Small machine builders and repair shops buy servo axes by the piece, often on the day a machine stops. Our brand sells to them online and needs an AC servo motor with a built-in position encoder, for use with 200 V servo drives. It turns belts, screws and gearboxes through a plain shaft, all day.

Most returns are motors that don't fit the machine or its cables; parcel damage comes next. The motor must therefore bolt to the common 80 mm servo pattern, take the cables that customers already own, and arrive ready to run, with nothing to adjust.

The maker is an ordinary motor factory with casting, machining, presswork, moulding, winding and painting. It has regular suppliers of forgings, gears, sheet metal, profiles, rubber, electronics, magnets and bearings.

| Subject | Target or limit |
|---|---|
| Volume | 30,000 a year |
| Factory cost | 90 euros at most |
| Output | 750 W; 2.39 N m continuous at 3000 rpm, 7.16 N m peak; 6000 rpm at most |
| Drive supplies | 200 V three-phase, 5.4 A rms, 16.9 A peak; 5 V and RS-485 for the encoder |
| Resolution | 17 bits a turn |
| Shaft load | 392 N radial, 5 mm from the tip; 147 N axial |
| Mounting | flange 80 square; pilot 70 h7, 3 high; four M6 on a 90 circle; shaft 16 h6, reaching 40 |
| Size | body within the flange's outline; 175 mm long with shaft; connectors up to 12 mm above one side |
| Mass | 2.7 kg at most |
| Surroundings | air at 40 °C, on an aluminium plate 250 x 250 x 6; IP65 with plugs on, except at the shaft |
| Power plug | six ways at 4 mm pitch, two kept for a brake version; two M2 screws 20 apart |
| Encoder plug | five ways; two M2 screws out of line |
| Parcel | 0.8 m drop in its carton |

**Design reasoning**

Positions run rearward from the mounting face, in mm.

## What the ratings mean inside an 80 mm square

1. **Torque.** With a rotor 40 across and 48 long, 2.39 N m is a shear of 2.39 / (2π × 0.02² × 0.048) = 20 kPa at its surface, and the peak is three times that. This calls for rare-earth magnets and a well-filled winding.

2. **Shaft load.** The 392 N acts 44.5 ahead of the front bearing's centre, and the bearings stand 77.7 apart. The rear one takes 392 × 44.5 / 77.7 = 225 N and the front one 617 N.

3. **Body section.** The M6 heads, 10 across, must pass along the corners. Flutes of R7 let them through, but come within 38.25 of the axis. A stator of 73 leaves 1.75 of wall there; one of 76 would leave 0.25. A slimmer stator of 63 would need about 48 × (73/63)² = 64 of stack. The motor would then be 171 long, with 4 of the 175 left.

## A housing that opens where the work is

4. **Five housing pieces.** Front bracket, frame, terminal ring, rear bracket and encoder cover line up on turned spigots. Four M4 x 80 tie screws clamp the first four. The frame is extruded 6063-T6: a casting 62 long with 1° of draft would lose 62 × tan 1° = 1.1 of wall along its length, and the flutes have only 1.75. The other four are die-cast A380.

5. **A ring for the power socket.** The bent phase contacts enter the socket from inside, and their tails point forward into the connection board. In a frame already full of stator they couldn't make both moves. In a separate ring they are fitted first, and ring and tails then slide on together.

## Winding from outside, round a closed bore

6. **Star and yoke.** A one-piece stator needs open slots and room for a winding needle. Here a twelve-tooth star takes finished bobbins from outside, and a yoke is shrunk over it. The price is a bridge 0.35 wide between the teeth, which leaks flux and costs stack length.

7. **Sheet.** Eight poles at 6000 rpm make 4 × 100 = 400 Hz, so star and yoke are of 0.35 sheet. The rotor's flux is steady, so 0.5 sheet does.

8. **Turns.** Each coil has 44 turns of 0.75 wire, four in series a phase. At about 0.5 N m/A and 628 rad/s the motor generates 0.5 × 628 / √3 = 181 V. Fifty turns would give 206 V, above the supply. With cold magnets I estimate 195 V. That leaves 5 V, so 6000 rpm has to be tested; a turn fewer would free 4 V.

9. **Holding the core.** The yoke is 0.09 larger than the frame's bore. At about 100 °C the aluminium grows some 0.065 more than the steel, so about 0.025 of grip remains at nominal sizes, with the core's dowel and the resin behind it. Tolerances that keep this grip must still be set.

10. **Rotor.** Sixteen arc magnets lie in two rows, turned 7.5° to each other. Twelve teeth and eight poles cog every 15°, so the rows oppose each other. A 5.9 g magnet pulls outward with about 42 N at 6000 rpm. A row of eight loads the 0.2 stainless sleeve with 8 × 42 / 2π = 53 N over 0.2 × 24, or 11 MPa.

## Keeping a glass disc 0.25 mm from its sensor

11. **Bearings.** The rear 6202 is locked both ways, by a lip and a screwed retainer outside and by a shoulder and a circlip inside. A blow on the shaft in the parcel is then taken by lip and retainer, not by a spring. The front 6204 slides against a wave washer that presses with 175 N, more than the 147 N of thrust.

12. **Shaft.** C45. At the root of the 16 diameter the stress is 392 × 32 / (π × 16³ / 32) = 31 MPa, eased by an R1 fillet.

13. **Encoder.** 2048 lines interpolated 64 times give 131,072 counts, which is 17 bits. An encoder with its own bearings and coupling is simpler to fit, but adds both to the cost. With 90 euros to spend, the disc's hub sits on the motor shaft. It slides to set the gap, and a set screw locks it on a flat. Sensor, disc and emitter are a bought set.

## Heat, water and earth

14. **Heat.** Rated torque takes 4.7 A. Copper loses 3 × 4.7² × 0.85 = 56 W cold and about 79 W hot; iron and bearings bring it to about 100 W. Plate and housing shed an estimated 1.7 W/K, so the housing reaches about 40 + 100 / 1.7, just under 100 °C. Epoxy round the end turns carries heat to the frame.

15. **Seals.** O-rings of 1.5 cord in glands 1.15 deep are squeezed 23%. Each socket has a gasket, squeezed about 20%, and hard stops set that squeeze.

16. **Cables.** The earth contact stands 1.4 above the phase contacts, so it mates first. A green wire joins it to a lug on the terminal ring, and two M4 screws on serrated washers carry earth on to the frame. The five encoder wires make a loop inside the cover, so it can be lifted before they are unplugged.

## Making 30,000 a year

- **Die-cast A380:** both brackets, terminal ring, cover, encoder housing. Draft is 1 to 2° on most walls, with 0.5 of stock on turned faces.
- **Extruded, sawn and bored:** frame.
- **Stamped:** star, yoke and rotor sheets, bearing retainer, brass balance plates.
- **Turned:** shaft (then ground), disc hub, jack screws.
- **Moulded PBT-GF30:** bobbins, both sockets, dust ring. Gaskets are moulded NBR.
- **Cut, headed or bent brass wire:** pins and contacts.
- **Cut:** the sleeve from stainless tube, the phase separators from polyester film.
- **Etched FR4:** connection, detector and main boards.
- **Bought:** bearings, magnets, optical set, O-rings, wire, resin, connectors, screws.

## Assembly from the rear, and service

1. Wind the bobbins, slide them onto the star, add the separators and shrink the yoke on.
2. Slide the core into the warm frame along its dowel; solder the connection board on.
3. Fit the terminal ring with socket and contacts, solder, and pot.
4. Build the rotor and press the front bearing on.
5. Lower the stator over the rotor. Press on the rear bracket with its bearing, by the inner ring, and add the circlip.
6. Lower this group into the front bracket, over washer and O-ring; fit the tie screws.
7. Add encoder housing, detector, disc and main board. Store the disc's angle to the poles and its error, so the buyer adjusts nothing.
8. Plug in the harness and close the cover.

For service, four M3 screws free the cover. A moved disc must be measured again, and the potted stator can't be rewound.

## Check against the brief

| Target | Verdict |
|---|---|
| Volume | to be tested in a pilot run |
| Cost | not costed; served by the castings, the extruded frame and the encoder without bearings; against it, star, yoke and rotor sheets have a die each and don't share a strip, which takes more steel |
| Output and drive current | to be tested; estimated 4.7 A rated, and 7.4 N m at 16.9 A |
| Encoder supply and line | not shown: 5 V, 0.1 A, RS-485 are planned, but the circuit isn't in the model yet; the drives' protocol must be asked of the buyer |
| Resolution | to be tested: 2048 lines × 64 are 17 bits, but the circuit that interpolates isn't in the model yet |
| Radial load | met for strength: 31 MPa in the shaft, some 60 at the fillet, where C45 stands about 250; 617 N on the 6204, which bears 6.5 kN; bearing life to be tested, as the rear 6202 can also carry 147 + 175 = 322 N of thrust: (7.8 / 0.63)³ × 10⁶ / 180,000 = 10,500 h at 3000 rpm; the buyer must say if that is enough |
| Axial load | to be tested: preload is 175 N as sized, perhaps 150 N once the bearings' play is taken up; 3 N is too little to be sure of the disc's gap, so the washer must be stronger, which shortens the rear bearing's life |
| Mounting | met: flange 80, pilot 69.98 and 3 high, four 7 holes on 90, shaft 15.99 reaching 40 |
| Size | met: 155 long of 175; encoder socket 9.9 above the body, of 12 |
| Mass | met: 2.3 kg of 2.7 |
| 40 °C air | to be tested; see below |
| IP65 | to be tested; the shaft is open, with three M3 holes for a later seal |
| Plugs | met: six ways at 4, screws 20 apart; five ways, screws 2.2 out of line; both fit one way only; customers' plugs have to be tried |
| 0.8 m drop | to be tested; carton and padding aren't in the model yet |

The weak spot is heat. The nitrile seals stand at about their limit of 100 °C, and the winding has no sensor. The encoder's processor reports its own temperature and the drive trips at 115 °C, which protects the winding only indirectly and lets the seals pass their limit. They must become fluorocarbon rubber, and the winding needs a thermistor. First samples need a heat run.

design.py (build123d, millimetres) builds the pieces and their assembly, and ends with product, the parts list, where each made piece names the folder of its shop programs. Its other words: bodies: what moves as one, the first standing still; joins: how the copies of a body hold; joints: a tree, each at 0 in the pose drawn; flexible: thin and springy; cables: drawn only; order: each copy with the way it comes from, and how far; show: about six seconds of the product at work; stands: false if it is held, hung or bolted down; mounted: what a wall, door or bench holds; in_place: wound, tied or threaded where it sits; carries: the load of its use; yearly: how many are made in a year; spec: the ratings, loads, sizes and flows of such a product; drives: what moves each axis; tools: tool points with their payload. Part 1 of 2:

FILE: design.py
"""AC servo motor, 750 W, 200 V, 80 mm flange, with a 17-bit optical encoder.

Pieces are drawn about the motor's axis: z runs rearward, y is up, x is to the right as seen from the rear.
"""
import functools
from math import cos, radians, sin, sqrt, tan

from build123d import *


# ---- Housing
SIZE, FLAT, FLUTE_R, EDGE_R = 80, 50, 7, 1.5
FRONT_L, FRAME_L, RING_L, REAR_L, COVER_L = 15.5, 62, 8, 8.5, 21
Z_FRAME = FRONT_L
Z_RING = Z_FRAME + FRAME_L
Z_REAR = Z_RING + RING_L
Z_COVER = Z_REAR + REAR_L
SEAM, EDGE_BREAK = 0.3, 0.2
DRAFT, CORE_DRAFT = 1, 2
STOCK = 0.5  # cast on every turned face
LEAD_IN, NOSE_R = 0.4, 0.4  # chamfers, and inside corners that the lathe leaves
PITCH = {2: 0.4, 2.5: 0.45, 3: 0.5, 4: 0.7}
TIE_AT, TIE_HOLE, TIE_L = (-20, 35), 4.5, 80  # M4, four like a pinwheel
COVER_SCREW_AT, M3_HOLE = (21, 35.5), 3.4
BOND_PORT, BOND_THREAD, BOND_DRILL, BOND_POCKET, BOND_SEAT = 3, 10.5, 12.5, 7.5, 3  # two M4 screws earth the frame to the terminal ring

# ---- The three joints that open: spigots, each with a static O-ring in a radial groove
SPIGOT_L, SPIGOT_PLAY = 5, 0.05  # turned H7/f7
FRONT_SPIGOT_D, RING_SPIGOT_D, COVER_SPIGOT_D = 72, 68, 70
CORD, GLAND_AT, GLAND_W, GLAND_DEPTH = 1.5, 1.5, 2, 1.15
MOUTH_L, MOUTH_ANGLE = 1.5, 20  # each bore's mouth is wider than its stretched ring, which goes in greased

# ---- Front bracket: servo flange 80, pilot 70 h7, four M6 bolts on a 90 circle
FLANGE_T, FLANGE_R, BOLT_CIRCLE, BOLT_HOLE = 8, 6, 90, 7
PILOT_D, PILOT_H, PILOT_CHAMFER = 69.98, 3, 0.5
UNDERCUT, UNDERCUT_L, UNDERCUT_ANGLE = 0.3, 1.2, 25  # at the pilot's root, so the flange seats on a sharp-edged 70 H7 bore
RECESS_D, RECESS_DEPTH = 65, 3
BOSS_D, BOSS_H, BOSS_R, BOSS_FACE_D, BOSS_STEP = 50, 1.5, 2.5, 41, 0.3
SHAFT_HOLE = 21
SEAL_CIRCLE, SEAL_PAD_W, SEAL_ANGLE = 58.5, 5.5, 90  # M3, for the optional oil seal
SEAL_THREAD, SEAL_DRILL = 4.5, 6
FRONT_WEB, FRONT_HUB_D, Z_FRONT_HUB, FRONT_ROOM_D = 3, 53, 15, 67.2
RIB_T, RIB_H, LUG_H = 2.5, 7, 3.5
TIE_THREAD, TIE_DRILL, LOBE_CORE_AT, LOBE_CORE_D = 7.5, 9.5, (14, 36.5), 3

# ---- Bearings (bore, outside, width, inner ring)
FRONT_BEARING, REAR_BEARING = (20, 47, 14, 28.6), (15, 35, 11, 21.4)
Z_WAVE, WAVE_GAP, WAVE_OD, WAVE_ID, WAVE_T, WAVES = 1, 1.5, 46.2, 39.4, 0.7, 3
WAVE_PRESS = 0.2  # its free height is 3, so it presses with 175 N, more than the 147 N of rated thrust; drawn nearly as fitted
Z_FRONT_BEARING = Z_WAVE + WAVE_GAP
Z_COLLAR = Z_FRONT_BEARING + FRONT_BEARING[2]

# ---- Stator: a toothed star in a yoke ring, 12 coils
TEETH, STACK, Z_STACK = 12, 48, 21.5
STATOR_SHEET, ROTOR_SHEET = 0.35, 0.5  # the stator's flux alternates at up to 400 Hz, the rotor's is steady
STATOR_SHEETS, ROTOR_SHEETS = round(STACK / STATOR_SHEET), round(STACK / ROTOR_SHEET)
STATOR_D, STATOR_BORE, SHRINK_FIT = 73, 40.9, 0.09
TOOTH_W, TOOTH_TIP, SHOE_W, SHOE_AT, BRIDGE_T, BRIDGE_ANGLE = 5, 33.3, 6, 21.35, STATOR_SHEET, 1.8
YOKE_FLAT, STAR_FIT, FLANK_PLAY, DIE_R = 32.6, 0.04, 0.02, 0.25  # the yoke is shrunk onto the tips of the teeth
FIRST_TOOTH = 75
# the dowel lies behind a tooth and stands out of the frame: it clocks the core as that goes in, then the terminal ring
DOWEL_D, DOWEL_L, DOWEL_PROUD, DOWEL_AT, DOWEL_NOTCH, DOWEL_ANGLE = 2.5, 14, 2, 37, 2.6, FIRST_TOOTH + 180
BOBBIN_WALL, BOBBIN_LEAD = 0.9, 0.3
BOBBIN_R = 0.4  # inside corners: just under the wire's radius, and clear of the longest stack's edges
BOBBIN_PLAY, PLAY_IN, PLAY_OUT = (0.2, 0.6), 0.05, 0.2  # across the tooth and along the stack, which is built to 48 +-0.25; to the shoe; to the yoke
BOBBIN_AT = SHOE_AT + PLAY_IN
BOBBIN_L, WINDOW = YOKE_FLAT - PLAY_OUT - BOBBIN_AT, (TOOTH_W + BOBBIN_PLAY[0], STACK + BOBBIN_PLAY[1])
BUILD_IN, BUILD_OUT, WIRE = 2.3, 4, 0.75  # 44 turns, 0.83 over the enamel, in nested layers of 11, 10, 11, 7 and 5
INNER_CHEEK, OUTER_CHEEK = (11.1, STACK + 7, 3), (15.6, STACK + 11, 5)  # wide, long, corner
SEPARATOR_AT, SEPARATOR = 22.3, (11, STACK + 6, 0.25)  # between the two phases in each slot: wide, long, thick
POST_W, POST_T, POST_H, TONGUE_W = 12, 2.7, 3.5, 5.6
PIN_D, PIN_L, PIN_GAP, PIN_DEPTH = 1, 7, 8.6, 2.6
POTTING_FRONT = [(25, 17), (30, 15.5), (33.15, 15.5), (33.4, 20.8)]  # (r, z), clear of the front bearing, hub and spigot
POTTING_BORE, Z_POTTING = 41.1, 79  # the resin stands 1.3 over the pins' tips
HUMP_X, HUMP_Y, Z_HUMP = (-12.5, 8.2), 21.8, 83.6  # and rises round the phase contacts
LINK_OD, LINK_ID, LINK_T = 69, 42, 1.6
Z_MIDDLE = Z_STACK + STACK / 2
Z_DOWEL = Z_RING + DOWEL_PROUD - DOWEL_L
Z_LINK = Z_MIDDLE + OUTER_CHEEK[1] / 2
POST_TOP = WINDOW[1] / 2 + POST_H
PIN_X = BOBBIN_L - BOBBIN_WALL + POST_T / 2
TOOTH_ANGLES = [FIRST_TOOTH - k * 360 / TEETH for k in range(TEETH)]
SLOT_ANGLES = [a - 180 / TEETH for a in TOOTH_ANGLES]

# ---- Rotor: 8 poles in two skewed rows
POLES, SKEW, CORE_D, CORE_BORE = 8, 7.5, 32.8, 24.1
SPACER_W, SPACER_H, STACKING_HOLE, STACKING_CIRCLE = 0.8, 0.8, 2, 28.5
MAGNET_W, MAGNET_T, MAGNET_EDGE, GLUE = 11.7, 3.25, 1.7, 0.02  # magnets 0.05 too thick on 0.05 of glue still leave 0.1 across in the sleeve
ROTOR_D, SLEEVE_T = 40, 0.2
PLATE_D, PLATE_BORE, PLATE_T, PLATE_ROLL = 39.5, 24, 2, 0.4
KEY_W, KEY_DEPTH, KEY_PLAY, KEY_ANGLE = 3, 1.5, 0.06, 360 / POLES

# ---- Terminal ring and power socket
RING_PILOT_L, RING_ROOM_D, RING_ROOM_L, RING_THROAT_D, RING_STEP = 3, 71, 1.5, 62.4, 6.5
EARTH_AT, EARTH_BOSS_D, EARTH_BOSS_H = 27.5, 7, 4.8
SLOT_L, SLOT_W, SLOT_LEAD, SOCKET_WALL, SOCKET_R = 23.2, 4.2, 0.2, 0.8, 1.5
SOCKET_L, SOCKET_W, SOCKET_HEAD, SOCKET_TOP = 28.4, 7.8, 1.6, 40.2
SOCKET_DEPTH, SOCKET_FLOOR, TOWER_D, TOWER_H = 6.5, 1.6, 3, 2.4
WAY_PITCH, DIVIDER_W, DIVIDER_L, WAY_AHEAD = 4, 1.4, 1.5, 0.3
END_RIB_W, END_RIB_H = 1.2, 0.6
CONTACT_D, EARTH_TOP, PHASE_TOP = 1.2, 39.4, 38
EARTH_L, TAIL_Y, TAIL_R, TAIL_PROUD = 12, 23.5, 1.8, 0.5
EARTH_COLLAR = (1.8, 4.9, 0.6)  # across, from the pin's foot, thick: anchors the contact in the moulding
BLOCK_X, ANCHOR_AT, ANCHOR_D = (-11, 7.5), (-7, -10), 2.5
SOCKET_SEAL_H, SOCKET_SEAL_SET, SOCKET_SEAL_W, SOCKET_PLAY = 1.8, 1.45, 0.8, 0.1
PLUG_SCREWS, Z_PLUG_SCREW = 20, 74
PLUG_THREAD, PLUG_DRILL = 2.8, 3.5  # M2
NOTCH_Y = SOCKET_TOP - SOCKET_HEAD - SOCKET_SEAL_SET
Z_CONTACT = Z_RING + RING_L / 2 - WAY_AHEAD
EARTH_FOOT = EARTH_TOP - EARTH_L
EARTH_X, *PHASE_X = [(2.5 - k) * WAY_PITCH for k in range(4)]  # the last two ways are the brake version's

# ---- Rear bracket
POCKET_AT, POCKET_R = 4, 4.5
REAR_RECESS, REAR_WEB, REAR_FLOOR, LEDGE_D, LEDGE_H, ENCODER_BORE = SPIGOT_L + 0.2, 2.5, 7, 50.4, 2.5, 64
REAR_HUB_D, LIP_T, LIP_D = 41, 2, 30
REAR_BORE, NIP = 34.98, 0.2  # N7; the bearing, 11 -0.12 wide, stands out of its seat, so the retainer always clamps it
RETAINER_CIRCLE, RETAINER_ANGLE, RETAINER_D, RETAINER_T, EAR_R = 42, 90, 40, 2, 3.9
MOUNT_CIRCLE, MOUNT_ANGLE, SCREW_BOSS_D, SCREW_BOSS_H = 56, 30, 6, 4
Z_FLOOR = Z_REAR + REAR_FLOOR
Z_RETAINER = Z_FLOOR + NIP
Z_REAR_BEARING = Z_RETAINER - REAR_BEARING[2]
REAR_LIP = Z_REAR_BEARING - Z_REAR

# ---- Shaft: output end 16 h6 x 40
SHAFT_D, SHAFT_OUT, SHAFT_CHAMFER, SHAFT_ROOT_R, CENTRE_D = 15.99, 40, 0.5, 1, 2.5
FRONT_SEAT_D, REAR_SEAT_D = 20.01, 15.01  # k5
COLLAR_D, ROTOR_SEAT_D, NECK_D, STUB_D = 27, 24.04, 19, 7.98
RELIEF_W, RELIEF_DEPTH, CLIP_GROOVE_D, CLIP_GROOVE_W = 1.5, 0.25, 14.3, 1.1  # DIN 471
Z_STUB, Z_STUB_FLAT, Z_SHAFT_END, STUB_FLAT = 95.5, 102, 106.5, 3.5
Z_SEAT = Z_STACK - PLATE_T
Z_NECK = Z_STACK + STACK + PLATE_T + 1

# ---- Encoder cover and its socket
RIM_L, RIM_STEP, NOTCH_AT, NOTCH_R, COVER_EDGE_R = 4, 0.3, 12, 4, 0.8
COVER_WALL, COVER_BORE_L, SHORT_VOID = 2, SPIGOT_L + 0.5, 8
PORT_X, Z_PORT, PORT_SEAT_Y = -13, 105.3, 39.3
PORT_BASE, PORT_SHROUD, PORT_WALL = (18, 14.4, 2.4, 2), (11.4, 9, 9.4, 1), 1  # wide, long, high, corner
JACKS, JACK_BOSS_D, JACK_BOSS_H, JACK_D = [(-5.8, 1.2), (5.8, 3.4)], 5.2, 7.2, 3.6  # staggered, so the plug fits one way
JACK_CORNERS, JACK_RIB_W, JACK_RIB_L = (2.2, 1), 1.2, 5.4  # each screw stands in a square block, with a rib behind it
JACK_HEAD, JACK_SEAT, JACK_L, JACK_THREAD, JACK_DRILL, JACK_SLOT = 4.7, 2.7, 6.7, 2.5, 3.3, 0.5  # M2
PORT_THREAD, PORT_DRILL = 3.5, 4.1
GASKET, GASKET_AHEAD, GASKET_T, GASKET_SET, PORT_RIM = (15.5, 9.7, 1.9), 0.5, 1.5, 1.2, 0.9
PORT_WINDOW, PORT_FLOOR, PORT_SPIGOT = (7.6, 5.6, 1.5), 1.4, 2.2
SIGNAL_D, SIGNAL_L, SIGNAL_TOP, SIGNAL_PITCH = 0.8, 17, 7.2, 1.1
SIGNAL_COLLAR = (1.2, 9.1, 0.5)  # anchors the contact in the moulding
SIGNAL_PINS = [(k * SIGNAL_PITCH, SIGNAL_PITCH * (1 if k % 2 else -1), SIGNAL_TOP - SIGNAL_L) for k in range(-2, 3)]

# ---- Encoder; heights count from the rear bracket's floor
DECK_AT, DECK_T, DECK_D, DECK_HOLE, MOUNT_W, MOUNT_FROM = 5, 2, 50, 15, 7, 22
PILLAR_CIRCLE, PILLAR_ANGLE, PILLAR_D, PILLAR_H = 40, 90, 5.4, 8.2
DECK_BOSS_D, DECK_BOSS_H = 5, 1.5
# a well in the deck keeps the detector board's vias and lower tracks off the metal; the board lies on the lands round it
WELL = [(-21.5, 7), (-9.5, 7), (-9.5, -3), (-1.5, -11), (7, -11), (7, -20.5), (-7, -20.5), (-7, -15), (-11.5, -15), (-11.5, -7), (-17.5, -1), (-21.5, -1)]
WELL_DEPTH, WELL_R, WELL_DRAFT = 0.5, 1.5, 10
SENSOR, SENSOR_GAP = (5, 5, 0.9), 0.25  # a phased array under a window; the gap is from that window to the disc's chrome
TRACK_R, DISC_D, DISC_BORE, DISC_T = 14.5, 33.2, 18, 1
HUB_D, HUB_BORE, HUB_L, HUB_FLANGE_D, HUB_FLANGE_T, HUB_NOSE_D, HUB_NOSE = 12, 8, 5.5, 20.6, 4.6, 17.6, 0.8  # the nose leaves room to centre the disc
HUB_SCREW_L = 6
DETECTOR_T, DETECTOR_R, DETECTOR_INSIDE, DETECTOR_ENDS, DETECTOR_SCREW = 0.8, 22.5, 8, (13, 7.5), (9.6, -17)
LOCATORS, LOCATOR_D, LOCATOR_L, LOCATOR_PROUD, LOCATOR_HOLE = [(-12.5, 4), (10.2, -10.4)], 2, 4, 1.2, 2.05  # dowels under the detector board
STACKER_R, STACKER_ANGLE, STACKER, STACKER_ROWS, STACKER_PITCH = 18.9, 180, (11.6, 3, 4.4), 9, 1.27
STACKER_BODY = 2.5  # the header's body stops short of the socket, so the main board seats on its pillars
DUST_OD, DUST_ID, DUST_LIP_D, ARM_AT, ARM_W, ARM_T, BARREL_D, BARREL_H = 49.4, 45.8, 47.4, 3.7, 4.6, 1.5, 7.2, 6
MAIN_D, MAIN_T = 47.2, 1.2
LED_D, LED_L, LED_LENS, LED_FLANGE, LED_LEGS, LED_REACH, LED_WIRE = 4.7, 5.8, (4, 0.8), (5.4, 0.4), 2.54, 6, 0.45  # TO-46 can with a lens
HEADER_R, HEADER_ANGLE, HEADER, PLUG, PLUG_PITCH = 17, 30, (6.1, 11.25, 2), (6, 9, 1.4), 1.5  # long, wide, high
DECK_TOP = DECK_AT + DECK_T
Z_DECK = Z_FLOOR + DECK_TOP
Z_SENSOR = Z_DECK + DETECTOR_T
Z_DISC = Z_SENSOR + SENSOR[2] + SENSOR_GAP
Z_HUB = Z_DISC + DISC_T
Z_MAIN = Z_DECK + PILLAR_H
Z_HEADER = Z_MAIN + MAIN_T

ON = (Align.CENTER, Align.CENTER, Align.MIN)
UNDER = (Align.CENTER, Align.CENTER, Align.MAX)


def lean(depth, angle=CORE_DRAFT):
    return depth * tan(radians(angle))


def turn(point, angle):
    """A point (x, y, ...) turned about the axis."""
    c, s = cos(radians(angle)), sin(radians(angle))
    return (point[0] * c - point[1] * s, point[0] * s + point[1] * c, *point[2:])


def around(point, count, start=0):
    return [turn(point, start + k * 360 / count) for k in range(count)]


def figure(points, plane=Plane.XY):
    """A sketch through corners (x, y), or (x, y, radius) where they are rounded."""
    area = sum(a[0] * b[1] - a[1] * b[0] for a, b in zip(points, [*points[1:], points[0]]))
    with BuildSketch(plane) as sketch:
        Polygon(*[p[:2] for p in (points if area > 0 else points[::-1])], align=None)
        for radius in sorted({p[2] for p in points if len(p) == 3}):
            corners = [Vector(p[:2]) for p in points if p[2:] == (radius,)]
            fillet([v for v in sketch.vertices() if any((Vector(v) - c).length < 1e-5 for c in corners)], radius)
    return sketch.sketch


def half_section(points):
    """A section (r, z) to revolve."""
    return figure(points, Plane.XZ)


def body_corners(inset=0):
    """The square section with its four flutes."""
    side, flat = SIZE / 2 - inset, FLAT / 2 - inset
    corner = [(side, flat, EDGE_R - inset), (flat, flat, FLUTE_R + inset), (flat, side, EDGE_R - inset)]
    return [turn(p, 90 * k) for k in range(4) for p in corner]


def corner_notch(at, radius, z):
    """Room for a screw head at the edge of each flat, open to the flat and to the flute."""
    reach = SIZE / 4
    with BuildSketch(Plane.XY.offset(z)) as sketch:
        for k in range(4):
            with Locations(turn((at[0] + (reach / 2 - radius) * (1 if at[0] > 0 else -1), at[1] + reach / 2 - radius), 90 * k)):
                RectangleRounded(reach, reach, radius)
    return sketch.sketch


def bored(contour):
    """All that lies between a contour (r, z) and the axis."""
    return half_section([(0, contour[0][1]), *contour, (0, contour[-1][1])])


def round_spigot(d, face, way, inside):
    """What the lathe takes off round a spigot: its end, lead-in, O-ring groove and the joint face."""
    r, root = (d - SPIGOT_PLAY) / 2, d / 2 - GLAND_DEPTH
    points = [(inside, SPIGOT_L), (r - LEAD_IN, SPIGOT_L), (r, SPIGOT_L - LEAD_IN), (r, GLAND_AT + GLAND_W), (root, GLAND_AT + GLAND_W),
              (root, GLAND_AT), (r, GLAND_AT), (r, 0, NOSE_R), (SIZE, 0), (SIZE, SPIGOT_L + 1), (inside, SPIGOT_L + 1)]
    return half_section([(x, face + way * z, *corner) for x, z, *corner in points])


def seal_mouth(d):
    """(r, z) of the lead-in of a bore that goes over an O-ring, from its joint face at z = 0."""
    return [(d / 2 + lean(MOUTH_L, MOUTH_ANGLE), 0), (d / 2, MOUTH_L)]


@functools.cache
def blind_thread(m, thread, drill):
    """A tapped hole below z = 0, with the tap drill's depth and point."""
    core = (m - PITCH[m]) / 2
    with BuildPart() as hole:
        revolve(half_section([(0, 1), (m / 2, 1), (m / 2, -thread), (core, -thread), (core, -drill), (0, -drill - core * tan(radians(20)))]), Axis.Z)
    return hole.part


def upright(x, y, z):
    """A place on top of the motor: its z points up and its y to the front."""
    return Location(Plane((x, y, z), x_dir=(1, 0, 0), z_dir=(0, 1, 0)))


TIES = around(TIE_AT, 4)
VOIDS = around((-TIE_AT[0], TIE_AT[1]), 4)
BONDS = VOIDS[1::2]
COVER_SCREWS = around(COVER_SCREW_AT, 4)
BOLTS = around((BOLT_CIRCLE / 2, 0), 4, 45)
SEAL_HOLES = around((SEAL_CIRCLE / 2, 0), 3, SEAL_ANGLE)
RETAINER_SCREWS = around((RETAINER_CIRCLE / 2, 0), 3, RETAINER_ANGLE)
MOUNT_SCREWS = around((MOUNT_CIRCLE / 2, 0), 3, MOUNT_ANGLE)
PILLARS = around((PILLAR_CIRCLE / 2, 0), 3, PILLAR_ANGLE)
DETECTOR_SCREWS = [(side * DETECTOR_SCREW[0], DETECTOR_SCREW[1]) for side in (-1, 1)]
BOBBIN_PINS = [(PIN_X, side * PIN_GAP / 2, POST_TOP - PIN_DEPTH) for side in (1, -1)]
PINS = [turn((BOBBIN_AT + x, y), a) for a in TOOTH_ANGLES for x, y, _ in BOBBIN_PINS]
DOWEL = turn((DOWEL_AT, 0), DOWEL_ANGLE)
YOKE_NOTCH = turn(DOWEL, -FIRST_TOOTH)
POWER_SOCKET = upright(0, SOCKET_TOP - SOCKET_HEAD, Z_RING + RING_L / 2)
EARTH_PIN = (EARTH_X, WAY_AHEAD, EARTH_FOOT - SOCKET_TOP + SOCKET_HEAD)
LED_HOLES = [(side * LED_LEGS / 2, -TRACK_R - LED_REACH) for side in (-1, 1)]


# ---------------------------------------------------------------- housing

@functools.cache
def front_casting():
    floor, end, hub_end = RECESS_DEPTH + FRONT_WEB, FRONT_L + SPIGOT_L + STOCK, Z_FRONT_HUB + STOCK
    pilot, spigot, seat = PILOT_D / 2 + STOCK, FRONT_SPIGOT_D / 2 + STOCK, FRONT_BEARING[1] / 2 - STOCK
    with BuildPart() as casting:
        with BuildSketch(Plane.XY.offset(-STOCK)):
            RectangleRounded(SIZE, SIZE, FLANGE_R)
        extrude(amount=FLANGE_T + STOCK, taper=DRAFT)
        extrude(figure(body_corners(), Plane.XY.offset(-STOCK)), FRONT_L + 2 * STOCK, taper=DRAFT)
        chamfer(casting.faces().sort_by(Axis.Z)[-1].edges(), SEAM + STOCK)
        Cylinder(FRONT_ROOM_D / 2 + 1, SIZE, mode=Mode.SUBTRACT)
        # bearing boss, recess, pilot ring, spigot and hub
        revolve(half_section([
            (SHAFT_HOLE / 2 - STOCK, -BOSS_H - BOSS_STEP), (BOSS_FACE_D / 2 - BOSS_STEP, -BOSS_H - BOSS_STEP), (BOSS_FACE_D / 2, -BOSS_H),
            (BOSS_D / 2 - lean(BOSS_H + RECESS_DEPTH), -BOSS_H, BOSS_R), (BOSS_D / 2, RECESS_DEPTH, 0.8),
            (RECESS_D / 2 - lean(PILOT_H + RECESS_DEPTH), RECESS_DEPTH, 0.8), (RECESS_D / 2, -PILOT_H - STOCK),
            (pilot - lean(PILOT_H), -PILOT_H - STOCK), (pilot, -STOCK), (spigot, -STOCK), (spigot, FRONT_L + STOCK), (spigot - lean(SPIGOT_L), end),
            (FRONT_ROOM_D / 2, end), (FRONT_ROOM_D / 2 - lean(end - floor), floor, 1.5),
            (FRONT_HUB_D / 2 + lean(hub_end - floor), floor, 1.5), (FRONT_HUB_D / 2, hub_end),
            (seat + lean(hub_end / 2, DRAFT), hub_end), (seat - lean(hub_end, DRAFT), Z_WAVE + STOCK, 0.8),
            (SHAFT_HOLE / 2 - STOCK - lean(BOSS_H + BOSS_STEP + Z_WAVE + STOCK), Z_WAVE + STOCK)]), Axis.Z)
        # pads for the oil seal's screws
        with BuildSketch(Plane.XY.offset(RECESS_DEPTH + 1)):
            with PolarLocations(SEAL_CIRCLE / 2 + 1, 3, SEAL_ANGLE):
                SlotCenterToCenter(2, SEAL_PAD_W)
        extrude(amount=-RECESS_DEPTH - 1, taper=CORE_DRAFT)
        # lugs behind them and six ribs
        for count, wide, high in ((3, SCREW_BOSS_D, LUG_H), (6, RIB_T, RIB_H)):
            with BuildSketch(Plane.XY.offset(floor - 1)):
                with PolarLocations((FRONT_HUB_D + FRONT_ROOM_D) / 4, count, SEAL_ANGLE):
                    Rectangle((FRONT_ROOM_D - FRONT_HUB_D) / 2 + 2, wide)
            extrude(amount=high + 1, taper=CORE_DRAFT)
        # cored holes: bolts, leads for the tie screws, and voids that keep the lobes' walls even
        with Locations(*[(x, y, -STOCK) for x, y in BOLTS]):
            Cone(BOLT_HOLE / 2 - STOCK - lean(FLANGE_T), BOLT_HOLE / 2 - STOCK, FLANGE_T + STOCK, align=ON, mode=Mode.SUBTRACT)
        reliefs = [p for side in (-1, 1) for p in around((side * LOBE_CORE_AT[0], LOBE_CORE_AT[1]), 4)]
        for places, d, deep in ((TIES + reliefs, LOBE_CORE_D, TIE_DRILL - 0.5), (VOIDS, TIE_HOLE + STOCK, FRONT_L - 3)):
            with Locations(*[(x, y, FRONT_L + STOCK) for x, y in places]):
                Cone(d / 2 - lean(deep), d / 2, deep, align=UNDER, mode=Mode.SUBTRACT)
    return casting.part


def pilot_contour():
    r, ramp = PILOT_D / 2, UNDERCUT / tan(radians(UNDERCUT_ANGLE))
    return [(RECESS_D / 2 - 1, -PILOT_H), (r - PILOT_CHAMFER, -PILOT_H), (r, PILOT_CHAMFER - PILOT_H), (r, -UNDERCUT_L),
            (r - UNDERCUT, ramp - UNDERCUT_L), (r - UNDERCUT, 0, NOSE_R)]


def front_bore():
    """(r, z) of the hub's end, the H7 seat of a 6204, the wave washer's face and the shaft's hole."""
    seat = FRONT_BEARING[1] / 2
    return [(FRONT_HUB_D / 2 + 1, Z_FRONT_HUB), (seat + LEAD_IN, Z_FRONT_HUB), (seat, Z_FRONT_HUB - LEAD_IN), (seat, Z_WAVE, NOSE_R),
            (SHAFT_HOLE / 2, Z_WAVE), (SHAFT_HOLE / 2, -PILOT_H)]


@functools.cache
def make_front_bracket():
    with BuildPart() as bracket:
        add(front_casting())
        revolve(half_section([*pilot_contour(), (SIZE, 0), (SIZE, -2 * PILOT_H), (RECESS_D / 2 - 1, -2 * PILOT_H)]), Axis.Z, mode=Mode.SUBTRACT)
        chamfer(bracket.faces().filter_by(Plane.XY).sort_by_distance((SIZE / 2, SIZE / 2, -1))[0].outer_wire().edges(), SEAM)
        revolve(round_spigot(FRONT_SPIGOT_D, FRONT_L, 1, FRONT_ROOM_D / 2 - 1), Axis.Z, mode=Mode.SUBTRACT)
        revolve(bored([(FRONT_HUB_D / 2 + 1, Z_FRONT_HUB + 1), *front_bore()]), Axis.Z, mode=Mode.SUBTRACT)
        with Locations(*BOLTS):
            Cylinder(BOLT_HOLE / 2, FLANGE_T, align=ON, mode=Mode.SUBTRACT)
        with Locations(*[(x, y, FRONT_L) for x, y in TIES]):
            add(blind_thread(4, TIE_THREAD, TIE_DRILL), mode=Mode.SUBTRACT)
        with Locations(*[Location((x, y, 0), (180, 0, 0)) for x, y in SEAL_HOLES]):
            add(blind_thread(3, SEAL_THREAD, SEAL_DRILL), mode=Mode.SUBTRACT)
    return bracket.part


@functools.cache
def make_frame():
    front, rear, shoulder = FRONT_SPIGOT_D / 2, STATOR_D / 2, Z_STACK - Z_FRAME
    with BuildPart() as frame:
        extrude(figure(body_corners()), FRAME_L)
        chamfer(frame.faces().sort_by(Axis.Z)[-1].edges(), SEAM)
        chamfer(frame.faces().sort_by(Axis.Z)[0].edges(), EDGE_BREAK)
        for places, d in ((TIES + VOIDS[::2], TIE_HOLE), (BONDS, BOND_PORT)):
            with Locations(*places):
                Cylinder(d / 2, FRAME_L, align=ON, mode=Mode.SUBTRACT)
        with Locations(*[(x, y, FRAME_L) for x, y in BONDS]):
            add(blind_thread(4, BOND_THREAD, BOND_DRILL), mode=Mode.SUBTRACT)
        revolve(half_section([(0, 0), *seal_mouth(FRONT_SPIGOT_D), (front, shoulder), (rear, shoulder), (rear, FRAME_L - LEAD_IN),
                              (rear + LEAD_IN, FRAME_L), (0, FRAME_L)]), Axis.Z, mode=Mode.SUBTRACT)
        with Locations(*[upright(side * PLUG_SCREWS / 2, SIZE / 2, Z_PLUG_SCREW - Z_FRAME) for side in (-1, 1)]):
            add(blind_thread(2, PLUG_THREAD, PLUG_DRILL), mode=Mode.SUBTRACT)
        with Locations((*DOWEL, Z_DOWEL - Z_FRAME)):
            Cylinder(DOWEL_D / 2, FRAME_L, align=ON, mode=Mode.SUBTRACT)
    return frame.part


@functools.cache
def ring_casting():
    front, rear = -RING_PILOT_L - STOCK, RING_L + SPIGOT_L + STOCK
    big, small = STATOR_D / 2 + STOCK, RING_SPIGOT_D / 2 + STOCK
    with BuildPart() as casting:
        extrude(figure(body_corners(), Plane.XY.offset(-STOCK)), RING_L + 2 * STOCK, taper=DRAFT)
        chamfer(casting.faces().sort_by(Axis.Z)[-1].edges(), SEAM + STOCK)
        Cylinder(STATOR_D / 2, SIZE, mode=Mode.SUBTRACT)
        revolve(half_section([
            (RING_ROOM_D / 2, front), (big - lean(RING_PILOT_L), front), (big, -STOCK), (big, RING_L + STOCK), (small, RING_L + STOCK),
            (small - lean(SPIGOT_L), rear), (RING_THROAT_D / 2 + lean(rear - RING_STEP), rear), (RING_THROAT_D / 2, RING_STEP),
            (RING_ROOM_D / 2 - lean(RING_ROOM_L - front), RING_ROOM_L, 1.5)]), Axis.Z)
        # boss for the earth screw
        with BuildSketch(Plane.XY.offset(RING_STEP)):
            with Locations((EARTH_AT + EARTH_BOSS_D / 2, 0)):
                SlotCenterToCenter(EARTH_BOSS_D, EARTH_BOSS_D)
        extrude(amount=-EARTH_BOSS_H, taper=CORE_DRAFT)
        with Locations(*[(x, y, -STOCK) for x, y in TIES + VOIDS]):
            Cone(TIE_HOLE / 2, TIE_HOLE / 2 + lean(RING_L + 2 * STOCK), RING_L + 2 * STOCK, align=ON, mode=Mode.SUBTRACT)
    return casting.part


def ring_pilot():
    """(r, z) of the pilot that is bonded into the frame, from its end to the joint face."""
    r = (STATOR_D - SPIGOT_PLAY) / 2
    return [(RING_ROOM_D / 2 - 1, -RING_PILOT_L), (r - LEAD_IN, -RING_PILOT_L), (r, LEAD_IN - RING_PILOT_L), (r, 0, NOSE_R)]


@functools.cache
def make_terminal_ring():
    with BuildPart() as ring:
        add(ring_casting())
        revolve(half_section([*ring_pilot(), (SIZE, 0), (SIZE, -RING_L), (RING_ROOM_D / 2 - 1, -RING_L)]), Axis.Z, mode=Mode.SUBTRACT)
        revolve(round_spigot(RING_SPIGOT_D, RING_L, 1, RING_THROAT_D / 2 - 1), Axis.Z, mode=Mode.SUBTRACT)
        # notch and window for the power socket
        with BuildSketch(upright(0, NOTCH_Y, RING_L / 2)):
            Rectangle(SOCKET_L + 2 * SOCKET_PLAY, 2 * RING_L)
        extrude(amount=RING_L, mode=Mode.SUBTRACT)
        with BuildSketch(upright(0, NOTCH_Y, RING_L / 2)):
            RectangleRounded(SLOT_L + 2 * SOCKET_WALL + SOCKET_PLAY, SLOT_W + 2 * SOCKET_WALL + SOCKET_PLAY, SOCKET_R)
        extrude(amount=-FLAT / 4, mode=Mode.SUBTRACT)
        with Locations((EARTH_AT, 0)):
            Cylinder(3 / 2, RING_L, align=ON, mode=Mode.SUBTRACT)
        # bare seats for the bonding screws, and the slot that the core's dowel clocks the ring by
        with Locations(*[(x, y, BOND_SEAT) for x, y in BONDS]):
            Cylinder(BOND_POCKET / 2, RING_L, align=ON, mode=Mode.SUBTRACT)
        with BuildSketch(Plane.XY.offset(DOWEL_PROUD + SEAM)):
            with PolarLocations(DOWEL_AT - DOWEL_NOTCH, 1, DOWEL_ANGLE):
                SlotCenterToCenter(2 * DOWEL_NOTCH, DOWEL_NOTCH)
        extrude(amount=-RING_L, mode=Mode.SUBTRACT)
    return ring.part


@functools.cache
def rear_casting():
    nose, web, floor, end = REAR_LIP - LIP_T, REAR_FLOOR - REAR_WEB, REAR_FLOOR + STOCK, REAR_L + SPIGOT_L + STOCK
    recess, spigot, seat, room = RING_SPIGOT_D / 2 - STOCK, COVER_SPIGOT_D / 2 + STOCK, REAR_BEARING[1] / 2 - STOCK, ENCODER_BORE / 2 - STOCK
    with BuildPart() as casting:
        extrude(figure(body_corners(), Plane.XY.offset(-STOCK)), REAR_L + 2 * STOCK, taper=DRAFT)
        chamfer(casting.faces().sort_by(Axis.Z)[-1].edges(), SEAM + STOCK)
        Cylinder(COVER_SPIGOT_D / 2, SIZE, mode=Mode.SUBTRACT)
        # hub with its lip, web, the encoder's ledge and the cover's spigot
        revolve(half_section([
            (LIP_D / 2 - STOCK, nose), (REAR_HUB_D / 2, nose, 1), (REAR_HUB_D / 2 + lean(web - nose), web, 1.5),
            (LEDGE_D / 2, web), (LEDGE_D / 2 + 1.5, REAR_RECESS + SEAM),
            (RING_THROAT_D / 2 - STOCK, REAR_RECESS + SEAM), (RING_THROAT_D / 2 + STOCK, REAR_RECESS - STOCK), (recess - lean(REAR_RECESS), REAR_RECESS - STOCK),
            (recess, -STOCK), (spigot, -STOCK), (spigot, REAR_L + STOCK), (spigot - lean(SPIGOT_L), end), (room + lean(SPIGOT_L), end),
            (room, floor + LEDGE_H, 0.8), (LEDGE_D / 2 - STOCK + lean(LEDGE_H), floor + LEDGE_H), (LEDGE_D / 2 - STOCK, floor, 0.8),
            (seat + lean(REAR_BEARING[2] / 2, DRAFT), floor), (seat - lean(REAR_BEARING[2], DRAFT), nose + LIP_T + STOCK, 0.8),
            (LIP_D / 2 - STOCK + lean(LIP_T + STOCK), nose + LIP_T + STOCK)]), Axis.Z)
        with Locations(*[(x, y, web + 1) for x, y in RETAINER_SCREWS]):
            Cone(SCREW_BOSS_D / 2 - lean(SCREW_BOSS_H + 1), SCREW_BOSS_D / 2, SCREW_BOSS_H + 1, align=UNDER)
        extrude(corner_notch(TIE_AT, POCKET_R, POCKET_AT), REAR_L, taper=-DRAFT, mode=Mode.SUBTRACT)
        with Locations(*[(x, y, -STOCK) for x, y in TIES]):
            Cone(TIE_HOLE / 2, TIE_HOLE / 2 + lean(POCKET_AT + STOCK), POCKET_AT + STOCK, align=ON, mode=Mode.SUBTRACT)
    return casting.part


def rear_recess():
    """(r, z) of the joint face's rim and the recess for the terminal ring's spigot."""
    return [*seal_mouth(RING_SPIGOT_D), (RING_SPIGOT_D / 2, REAR_RECESS, 0.2), (RING_THROAT_D / 2 - STOCK, REAR_RECESS)]


def rear_bore():
    """(r, z) of the encoder's pilot bore and ledge, the floor, the N7 seat of a 6202 and its lip."""
    room, seat, end, lip, ledge = ENCODER_BORE / 2, REAR_BORE / 2, REAR_L + SPIGOT_L, REAR_LIP, REAR_FLOOR + LEDGE_H
    return [(room + LEAD_IN, end), (room, end - LEAD_IN), (room, ledge, 0.2), (LEDGE_D / 2, ledge), (LEDGE_D / 2, REAR_FLOOR, 0.2), (seat + LEAD_IN, REAR_FLOOR),
            (seat, REAR_FLOOR - LEAD_IN), (seat, lip, 0.2), (LIP_D / 2, lip), (LIP_D / 2, lip - LIP_T - STOCK)]


@functools.cache
def make_rear_bracket():
    with BuildPart() as bracket:
        add(rear_casting())
        revolve(half_section([(SIZE, 0), *rear_recess(), (rear_recess()[-1][0], -1), (SIZE, -1)]), Axis.Z, mode=Mode.SUBTRACT)
        revolve(round_spigot(COVER_SPIGOT_D, REAR_L, 1, ENCODER_BORE / 2 - 1), Axis.Z, mode=Mode.SUBTRACT)
        revolve(bored(rear_bore()), Axis.Z, mode=Mode.SUBTRACT)
        with Locations(*RETAINER_SCREWS, *MOUNT_SCREWS, *COVER_SCREWS):
            Cylinder(3 / 2, REAR_FLOOR + LEDGE_H, align=ON, mode=Mode.SUBTRACT)
    return bracket.part


@functools.cache
def cover_casting():
    room, deep = COVER_SPIGOT_D / 2 - STOCK, COVER_L - COVER_WALL
    with BuildPart() as casting:
        extrude(figure(body_corners(RIM_STEP), Plane.XY.offset(-STOCK)), COVER_L + STOCK, taper=DRAFT)
        fillet(casting.faces().sort_by(Axis.Z)[-1].edges(), COVER_EDGE_R)
        extrude(corner_notch(COVER_SCREW_AT, NOTCH_R, NOTCH_AT), COVER_L, taper=-DRAFT, mode=Mode.SUBTRACT)
        extrude(figure(body_corners(), Plane.XY.offset(-STOCK)), RIM_L + STOCK, taper=DRAFT)
        revolve(half_section([(0, -STOCK), (room + lean(STOCK + COVER_BORE_L), -STOCK), (room - lean(deep - COVER_BORE_L), deep, 1.5), (0, deep)]),
                Axis.Z, mode=Mode.SUBTRACT)
        with Locations(*[(x, y, -STOCK) for x, y in COVER_SCREWS]):
            Cone(M3_HOLE / 2 + lean(NOTCH_AT + STOCK), M3_HOLE / 2, NOTCH_AT + STOCK, align=ON, mode=Mode.SUBTRACT)
        # voids in the lobes; the one under the socket is cored from both ends and leaves a bridge for its screw
        with Locations(*[(x, y, -STOCK) for x, y in TIES[1:]]):
            Cone(TIE_HOLE / 2 + STOCK, TIE_HOLE / 2 + STOCK - lean(deep), deep, align=ON, mode=Mode.SUBTRACT)
        for z, flip in ((-STOCK, 0), (COVER_L, 180)):
            with Locations(Location((*TIE_AT, z), (flip, 0, 0))):
                Cone(TIE_HOLE / 2 + STOCK, TIE_HOLE / 2 + STOCK - lean(SHORT_VOID), SHORT_VOID, align=ON, mode=Mode.SUBTRACT)
    return casting.part


@functools.cache
def make_encoder_cover():
    bore, seat = COVER_SPIGOT_D / 2, upright(PORT_X, PORT_SEAT_Y, Z_PORT - Z_COVER)
    with BuildPart() as cover:
        add(cover_casting())
        revolve(half_section([(0, -1), (SIZE, -1), (SIZE, 0), *seal_mouth(COVER_SPIGOT_D), (bore, COVER_BORE_L, NOSE_R), (0, COVER_BORE_L)]),
                Axis.Z, mode=Mode.SUBTRACT)
        with BuildSketch(seat):
            RectangleRounded(PORT_BASE[0] + 2 * SOCKET_PLAY, PORT_BASE[1] + 2 * SOCKET_PLAY, PORT_BASE[3])
        extrude(amount=1, mode=Mode.SUBTRACT)
        with BuildSketch(seat):
            RectangleRounded(*PORT_WINDOW)
        extrude(amount=-FLAT / 4, mode=Mode.SUBTRACT)
        with Locations(*[seat * Pos(x, y) for x, y in JACKS]):
            add(blind_thread(2, PORT_THREAD, PORT_DRILL), mode=Mode.SUBTRACT)
    return cover.part


# ---------------------------------------------------------------- stator
# Yoke, star and rotor sheet have a die each, not one nested die, as the press frees one piece a stroke

def star_corners():
    foot = turn(((STATOR_BORE / 2 + BRIDGE_T) / cos(radians(BRIDGE_ANGLE)), 0), 180 / TEETH - BRIDGE_ANGLE)
    side = [(TOOTH_TIP, TOOTH_W / 2, DIE_R), (SHOE_AT, TOOTH_W / 2, DIE_R), (SHOE_AT, SHOE_W / 2), foot]
    tooth = [(x, -y, *r) for x, y, *r in side[::-1]] + side
    return [turn(p, k * 360 / TEETH) for k in range(TEETH) for p in tooth]


def yoke_corners():
    half, deep = TOOTH_W / 2 + FLANK_PLAY, TOOTH_TIP - STAR_FIT / 2
    notch = [(YOKE_FLAT, -half), (deep, -half, DIE_R), (deep, half, DIE_R), (YOKE_FLAT, half), (YOKE_FLAT, YOKE_FLAT * tan(radians(180 / TEETH)))]
    return [turn(p, k * 360 / TEETH) for k in range(TEETH) for p in notch]


@functools.cache
def make_star_lamination():
    with BuildPart() as lamination:
        extrude(figure(star_corners()), STATOR_SHEET)
        Cylinder(STATOR_BORE / 2, STATOR_SHEET, align=ON, mode=Mode.SUBTRACT)
    return lamination.part


@functools.cache
def make_yoke_lamination():
    with BuildPart() as lamination:
        with BuildSketch():
            Circle((STATOR_D + SHRINK_FIT) / 2)
            with Locations(YOKE_NOTCH):
                Circle(DOWEL_NOTCH / 2, mode=Mode.SUBTRACT)
        extrude(amount=STATOR_SHEET)
        extrude(figure(yoke_corners()), STATOR_SHEET, mode=Mode.SUBTRACT)
    return lamination.part


def winding_section(x, build):
    """The outline round a tooth at x along it, with so much wire on the bobbin's tube."""
    thick = BOBBIN_WALL + build
    with BuildSketch(Plane.YZ.offset(x)) as sketch:
        RectangleRounded(WINDOW[0] + 2 * thick, WINDOW[1] + 2 * thick, BOBBIN_R + thick)
    return sketch.sketch


@functools.cache
def bobbin_body():
    """Core, two cheeks and the post for the pins; x runs out along the tooth, z along the motor."""
    with BuildPart() as body:
        extrude(winding_section(0, 0), BOBBIN_L)
        for x, size in ((0, INNER_CHEEK), (BOBBIN_L - BOBBIN_WALL, OUTER_CHEEK)):
            with BuildSketch(Plane.YZ.offset(x)):
                RectangleRounded(*size)
            extrude(amount=BOBBIN_WALL)
        # lead-in for the yoke, which comes from the front
        with BuildSketch(Plane.XZ):
            with Locations((BOBBIN_L, -OUTER_CHEEK[1] / 2)):
                RegularPolygon(BOBBIN_LEAD, 4)
        extrude(amount=OUTER_CHEEK[0], both=True, mode=Mode.SUBTRACT)
        # the wire leaves on both sides of the tongue that carries the connection board
        with Locations(*[(BOBBIN_L, side * (TONGUE_W + POST_W) / 2, POST_TOP) for side in (-1, 1)]):
            Box(2 * POST_T, POST_W, POST_H, align=ON, mode=Mode.SUBTRACT)
        with Locations((PIN_X, 0, POST_TOP)):
            Box(POST_T, POST_W, POST_H, align=UNDER)
    return body.part


@functools.cache
def make_bobbin():
    inner, outer, wide = BOBBIN_WALL, BOBBIN_L - BOBBIN_WALL, OUTER_CHEEK[0] / 2 + 1
    slope = lean(wide, DRAFT * 0.6)
    with BuildPart() as bobbin:
        add(bobbin_body())
        # draft on the cheeks, toward the two slides
        extrude(figure([(inner, 0), (inner - slope, -wide), (outer + slope, -wide), (outer, 0), (outer + slope, wide), (inner - slope, wide)]),
                OUTER_CHEEK[1], both=True, mode=Mode.SUBTRACT)
        extrude(winding_section(0, 0), BOBBIN_L)
        fillet(bobbin.edges(Select.NEW), BOBBIN_R)
        with Locations(*BOBBIN_PINS):
            add(make_terminal_pin(), mode=Mode.SUBTRACT)
        # the tooth's window opens toward the shoe
        for x, more in ((0, 2 * lean(BOBBIN_L, DRAFT / 2)), (BOBBIN_L, 0)):
            with BuildSketch(Plane.YZ.offset(x)):
                RectangleRounded(WINDOW[0] + more, WINDOW[1] + more, BOBBIN_R)
        loft(ruled=True, mode=Mode.SUBTRACT)
    return bobbin.part

@functools.cache
def make_coil():
    """The winding as one body, with both ends wrapped round their pins."""
    cheek, wrap = BOBBIN_L - BOBBIN_WALL, POST_TOP + 0.1
    knee = BOBBIN_WALL + (BUILD_OUT - BUILD_IN) / tan(radians(180 / TEETH))
    with BuildPart() as coil:
        loft([winding_section(BOBBIN_WALL, BUILD_IN), winding_section(knee, BUILD_OUT), winding_section(cheek, BUILD_OUT)], ruled=True)
        extrude(winding_section(0, 0), BOBBIN_L, mode=Mode.SUBTRACT)
        chamfer([edge for face in coil.faces().filter_by(Plane.YZ) for wire in face.inner_wires() for edge in wire.edges()], BOBBIN_R)
        with Locations(*[(PIN_X, side * PIN_GAP / 2, wrap) for side in (-1, 1)]):
            Cylinder(PIN_D / 2 + WIRE, 2 * WIRE, align=ON)
            with Locations((0, 0, WIRE)):
                Cylinder(WIRE / 2, POST_T * 0.6, rotation=(0, -90, 0), align=ON)
            Cylinder(PIN_D / 2 + GLUE, 2 * WIRE, align=ON, mode=Mode.SUBTRACT)
    return coil.part


def wire_pin(d, length, collar=None):
    """collar is (across, from the foot, thick)."""
    with BuildPart() as pin:
        Cylinder(d / 2, length, align=ON)
        chamfer(pin.edges().filter_by(GeomType.CIRCLE), d / 5)
        if collar:
            with Locations((0, 0, collar[1])):
                Cylinder(collar[0] / 2, collar[2], align=ON)
    return pin.part


@functools.cache
def make_terminal_pin():
    return wire_pin(PIN_D, PIN_L)


@functools.cache
def make_phase_separator():
    with BuildPart() as strip:
        with BuildSketch():
            RectangleRounded(*SEPARATOR[:2], 1)
        extrude(amount=SEPARATOR[2])
    return strip.part


SEPARATORS = [Rot(0, 0, a) * Pos(SEPARATOR_AT + SEPARATOR[0] / 2, SEPARATOR[2] / 2, Z_MIDDLE) * Rot(90, 0, 0) for a in SLOT_ANGLES]


@functools.cache
def make_potting():
    """Epoxy round the end turns, through the slots, and over the connection board, its joints and the phase contacts."""
    bore, front = POTTING_BORE / 2, FRONT_SPIGOT_D / 2
    with BuildPart() as tooth:
        add([bobbin_body(), make_coil()])
        extrude(winding_section(0, 2 * BOBBIN_R), BOBBIN_L)
        extrude(winding_section(-PLAY_OUT, 0), BOBBIN_L + 2 * PLAY_OUT)
        with Locations(*BOBBIN_PINS):
            Cylinder(PIN_D / 2 + 2 * GLUE, PIN_L, align=ON)
    with BuildPart() as potting:
        revolve(half_section([(bore, POTTING_FRONT[0][1]), *POTTING_FRONT, (front, POTTING_FRONT[-1][1]), (front, Z_STACK), (STATOR_D / 2, Z_STACK),
                              (STATOR_D / 2, Z_POTTING), (bore, Z_POTTING)]), Axis.Z)
        with BuildSketch(Plane.XY.offset(Z_POTTING)):
            with Locations((HUMP_X[0], HUMP_Y)):
                RectangleRounded(HUMP_X[1] - HUMP_X[0], STATOR_D / 2 - HUMP_Y, 1, align=(Align.MIN, Align.MIN))
        extrude(amount=Z_HUMP - Z_POTTING, taper=DRAFT)
        # along the core, only the resin in the slots' bottoms is drawn
        with BuildSketch(Plane.XY.offset(Z_STACK)):
            Circle(STATOR_D)
            RegularPolygon(YOKE_FLAT - 2 * PLAY_OUT, TEETH, major_radius=False, rotation=SLOT_ANGLES[0], mode=Mode.SUBTRACT)
            RegularPolygon(YOKE_FLAT - 3, TEETH, major_radius=False, rotation=SLOT_ANGLES[0])
        extrude(amount=STATOR_SHEETS * STATOR_SHEET, mode=Mode.SUBTRACT)
        with Locations((0, 0, Z_MIDDLE)):
            with PolarLocations(BOBBIN_AT, TEETH, FIRST_TOOTH):
                add(tooth.part, mode=Mode.SUBTRACT)
        with Locations(*[upright(x, TAIL_Y + TAIL_R, Z_CONTACT) for x in PHASE_X]):
            Cylinder(CONTACT_D / 2 + 2 * GLUE, PHASE_LEG, align=ON, mode=Mode.SUBTRACT)
        for places, piece in ((SEPARATORS, make_phase_separator()), ([(*DOWEL, Z_DOWEL)], dowel_pin(DOWEL_D, DOWEL_L)),
                              ([(0, 0, Z_LINK)], plain_ring(LINK_OD, LINK_ID, LINK_T)), ([(0, 0, Z_RING)], ring_casting()),
                              ([POWER_SOCKET], make_power_socket()), ([upright(x, TAIL_Y, Z_CONTACT) for x in PHASE_X], make_phase_contact())):
            with Locations(*places):
                add(piece, mode=Mode.SUBTRACT)
    return max(potting.solids(), key=lambda s: s.volume)


@functools.cache
def make_connection_board():
    with BuildPart() as board:
        with BuildSketch():
            Circle(LINK_OD / 2)
            Circle(LINK_ID / 2, mode=Mode.SUBTRACT)
            with Locations(*PINS):
                Circle(PIN_D / 2 + 0.1, mode=Mode.SUBTRACT)
            with Locations(*[(x, TAIL_Y) for x in PHASE_X]):
                Circle(CONTACT_D / 2 + 0.1, mode=Mode.SUBTRACT)
        extrude(amount=LINK_T)
    return board.part


# ---------------------------------------------------------------- rotor

def shaft_steps():
    """(diameter, from, to), from the output end."""
    return [(SHAFT_D, -SHAFT_OUT, -PILOT_H), (FRONT_SEAT_D, -PILOT_H, Z_COLLAR), (COLLAR_D, Z_COLLAR, Z_SEAT), (ROTOR_SEAT_D, Z_SEAT, Z_NECK),
            (NECK_D, Z_NECK, Z_REAR_BEARING), (REAR_SEAT_D, Z_REAR_BEARING, Z_STUB), (STUB_D, Z_STUB, Z_SHAFT_END)]


def shaft_grooves():
    """(root diameter, from, width): reliefs at the shoulders that parts bear on, and the circlip's groove."""
    return [(FRONT_SEAT_D - 2 * RELIEF_DEPTH, Z_COLLAR - RELIEF_W, RELIEF_W), (ROTOR_SEAT_D - 2 * RELIEF_DEPTH, Z_SEAT, RELIEF_W / 2),
            (REAR_SEAT_D - 2 * RELIEF_DEPTH, Z_REAR_BEARING, RELIEF_W), (CLIP_GROOVE_D, Z_RETAINER, CLIP_GROOVE_W)]


def shaft_contour(stock=0):
    """(r, z) from the tip to the tail, with a chamfer on each step and a fillet at the output end's root; stock is left on the ground seats."""
    points, steps = [], shaft_steps()
    for k, (d, start, end) in enumerate(steps):
        more = 0 if d in (COLLAR_D, NECK_D) else stock
        r, c = d / 2 + more, more + (SHAFT_CHAMFER if k < 2 else LEAD_IN)
        points += [(r - c, start), (r, start + c)] if k == 0 or steps[k - 1][0] < d else [(r, start)]
        points += [(r, end - c), (r - c, end)] if k == len(steps) - 1 or steps[k + 1][0] < d else [(r, end) if k else (r, end, SHAFT_ROOT_R)]
    return points


@functools.cache
def make_shaft():
    centre = CENTRE_D / 2 / tan(radians(30))
    with BuildPart() as shaft:
        revolve(half_section([(0, centre - SHAFT_OUT), (CENTRE_D / 2, -SHAFT_OUT), *shaft_contour(), (CENTRE_D / 2, Z_SHAFT_END), (0, Z_SHAFT_END - centre)]), Axis.Z)
        for d, start, wide in shaft_grooves():
            revolve(half_section([(d / 2, start), (d / 2 + 1, start), (d / 2 + 1, start + wide), (d / 2, start + wide)]), Axis.Z, mode=Mode.SUBTRACT)
        # keyway for the laminations' tabs
        with BuildSketch(upright(0, ROTOR_SEAT_D / 2 - KEY_DEPTH, (Z_STACK + Z_NECK) / 2)):
            SlotCenterToCenter(Z_NECK - Z_STACK, KEY_W, rotation=90)
        extrude(amount=KEY_DEPTH, mode=Mode.SUBTRACT)
        # flat for the hub's set screw
        with Locations((0, STUB_FLAT, Z_STUB_FLAT)):
            Box(STUB_D, STUB_D, STUB_D, align=(Align.CENTER, Align.MIN, Align.MIN), mode=Mode.SUBTRACT)
    return shaft.part


@functools.cache
def make_rotor_lamination():
    """The tab lies half the skew off a pole, so the rear pack, turned over, carries the second row."""
    with BuildPart() as lamination:
        with BuildSketch():
            Circle(CORE_D / 2)
            with PolarLocations(CORE_D / 2, POLES, SKEW / 2 + 180 / POLES):
                RectangleRounded(2 * SPACER_H, SPACER_W, DIE_R)
            with PolarLocations(STACKING_CIRCLE / 2, 4, SKEW / 2 + 45):
                Circle(STACKING_HOLE / 2, mode=Mode.SUBTRACT)
            Circle(CORE_BORE / 2, mode=Mode.SUBTRACT)
            with Locations((0, CORE_BORE / 2)):
                RectangleRounded(KEY_W - KEY_PLAY, 2 * (KEY_DEPTH - DIE_R), DIE_R)
        extrude(amount=ROTOR_SHEET)
    return lamination.part


@functools.cache
def make_magnet():
    """An arc magnet, thin at its edges against cogging."""
    r, half = CORE_D / 2 + GLUE, MAGNET_W / 2
    foot = sqrt(r * r - half * half)
    with BuildPart() as magnet:
        with BuildSketch():
            with BuildLine():
                ThreePointArc((foot, -half), (r, 0), (foot, half))
                Line((foot, half), (foot + MAGNET_EDGE, half))
                ThreePointArc((foot + MAGNET_EDGE, half), (r + MAGNET_T, 0), (foot + MAGNET_EDGE, -half))
                Line((foot + MAGNET_EDGE, -half), (foot, -half))
            make_face()
        extrude(amount=STACK / 2, dir=(0, 0, 1))
    return magnet.part


def plain_ring(outside, bore, length):
    with BuildPart() as ring:
        with BuildSketch():
            Circle(outside / 2)
            Circle(bore / 2, mode=Mode.SUBTRACT)
        extrude(amount=length)
    return ring.part


@functools.cache
def make_magnet_sleeve():
    return plain_ring(ROTOR_D, ROTOR_D - 2 * SLEEVE_T, STACK + 2 * PLATE_T)


@functools.cache
def make_balance_plate():
    """A little wider than the magnets; the edge that the die rolls over leads the sleeve on."""
    with BuildPart() as plate:
        add(plain_ring(PLATE_D, PLATE_BORE, PLATE_T))
        fillet(plate.faces().sort_by(Axis.Z)[-1].outer_wire().edges(), PLATE_ROLL)
    return plate.part


@functools.cache
def make_bearing_retainer():
    with BuildPart() as retainer:
        with BuildSketch():
            Circle(RETAINER_D / 2)
            with PolarLocations(RETAINER_CIRCLE / 2 - EAR_R / 2, 3, RETAINER_ANGLE):
                SlotCenterToCenter(EAR_R, 2 * EAR_R)
            Circle(LIP_D / 2, mode=Mode.SUBTRACT)
            with Locations(*RETAINER_SCREWS):
                Circle(M3_HOLE / 2, mode=Mode.SUBTRACT)
        extrude(amount=RETAINER_T)
    return retainer.part


# ---------------------------------------------------------------- sockets: z is up, y to the front

@functools.cache
def make_power_socket():
    body = SOCKET_DEPTH + SOCKET_FLOOR - SOCKET_HEAD
    block = SOCKET_TOP - SOCKET_HEAD - body - TAIL_Y - TAIL_R
    with BuildPart() as socket:
        with BuildSketch():
            RectangleRounded(SOCKET_L, SOCKET_W, SOCKET_WALL)
        extrude(amount=SOCKET_HEAD, taper=DRAFT)
        with BuildSketch():
            RectangleRounded(SLOT_L + 2 * SOCKET_WALL, SLOT_W + 2 * SOCKET_WALL, SOCKET_R)
        extrude(amount=-body, taper=DRAFT / 2)
        with BuildSketch(Plane.XY.offset(SOCKET_HEAD)):
            RectangleRounded(SLOT_L, SLOT_W, SOCKET_R - SOCKET_WALL)
            with Locations((0, SLOT_W / 2)):
                with GridLocations(WAY_PITCH, 0, 5, 1):
                    RectangleRounded(DIVIDER_W, 2 * DIVIDER_L, DIVIDER_W / 4, mode=Mode.SUBTRACT)
            with GridLocations(SLOT_L, 0, 2, 1):
                RectangleRounded(2 * END_RIB_H, END_RIB_W, END_RIB_W / 4, mode=Mode.SUBTRACT)
        extrude(amount=-SOCKET_DEPTH, taper=DRAFT / 2, mode=Mode.SUBTRACT)
        with BuildSketch(Plane.XY.offset(SOCKET_HEAD)):
            RectangleRounded(SLOT_L + 2 * SLOT_LEAD, SLOT_W + 2 * SLOT_LEAD, SOCKET_R - SOCKET_WALL + SLOT_LEAD)
        extrude(amount=-1.5 * SLOT_LEAD, taper=45, mode=Mode.SUBTRACT)
        # two feet stand on the notch's floor and set the gasket's squeeze
        with GridLocations(SOCKET_L - SOCKET_WALL, 0, 2, 1):
            Box(SOCKET_WALL, SLOT_W, SOCKET_SEAL_SET, align=UNDER)
        # the earth contact is moulded in
        with Locations((EARTH_X, WAY_AHEAD, -body - TOWER_H)):
            Cone(TOWER_D / 2 - lean(TOWER_H), TOWER_D / 2, TOWER_H, align=ON)
        with Locations(EARTH_PIN):
            add(make_earth_contact(), mode=Mode.SUBTRACT)
        # the phase contacts go into a block until their bends stop at it; the potting locks them, and the socket by its cross hole
        with BuildSketch(Plane.XY.offset(-body)):
            with Locations((sum(BLOCK_X) / 2, WAY_AHEAD)):
                RectangleRounded(BLOCK_X[1] - BLOCK_X[0], TOWER_D, SOCKET_WALL)
        extrude(amount=-block, taper=DRAFT / 2)
        with Locations(*[(x, WAY_AHEAD, -body - block) for x in PHASE_X]):
            Cylinder(CONTACT_D / 2 + GLUE, block + SOCKET_FLOOR, align=ON, mode=Mode.SUBTRACT)
        with Locations((ANCHOR_AT[0], WAY_AHEAD, ANCHOR_AT[1])):
            Cylinder(ANCHOR_D / 2, TOWER_D, rotation=(90, 0, 0), mode=Mode.SUBTRACT)
    return socket.part


@functools.cache
def make_power_gasket():
    with BuildPart() as gasket:
        with BuildSketch():
            for grow, mode in ((SOCKET_SEAL_W, Mode.ADD), (0, Mode.SUBTRACT)):
                RectangleRounded(SLOT_L + 2 * (SOCKET_WALL + grow), SLOT_W + 2 * (SOCKET_WALL + grow), SOCKET_R + grow, mode=mode)
        extrude(amount=SOCKET_SEAL_H)
        chamfer(gasket.faces().filter_by(Plane.XY).edges(), SOCKET_SEAL_W / 4)
    return gasket.part


PHASE_LEG, PHASE_TAIL = PHASE_TOP - TAIL_Y, Z_CONTACT - Z_LINK + TAIL_PROUD


@functools.cache
def make_phase_contact():
    """A right-angle pin from the socket into the connection board."""
    with BuildPart() as contact:
        with BuildLine(Plane.YZ):
            FilletPolyline((0, PHASE_LEG), (0, 0), (PHASE_TAIL, 0), radius=TAIL_R)
        with BuildSketch(Plane.XY.offset(PHASE_LEG)):
            Circle(CONTACT_D / 2)
        sweep()
        ends = contact.faces().filter_by(GeomType.PLANE)
        chamfer([face.edge() for face in ends], CONTACT_D / 5)
    return contact.part


@functools.cache
def make_earth_contact():
    return wire_pin(CONTACT_D, EARTH_L, EARTH_COLLAR)
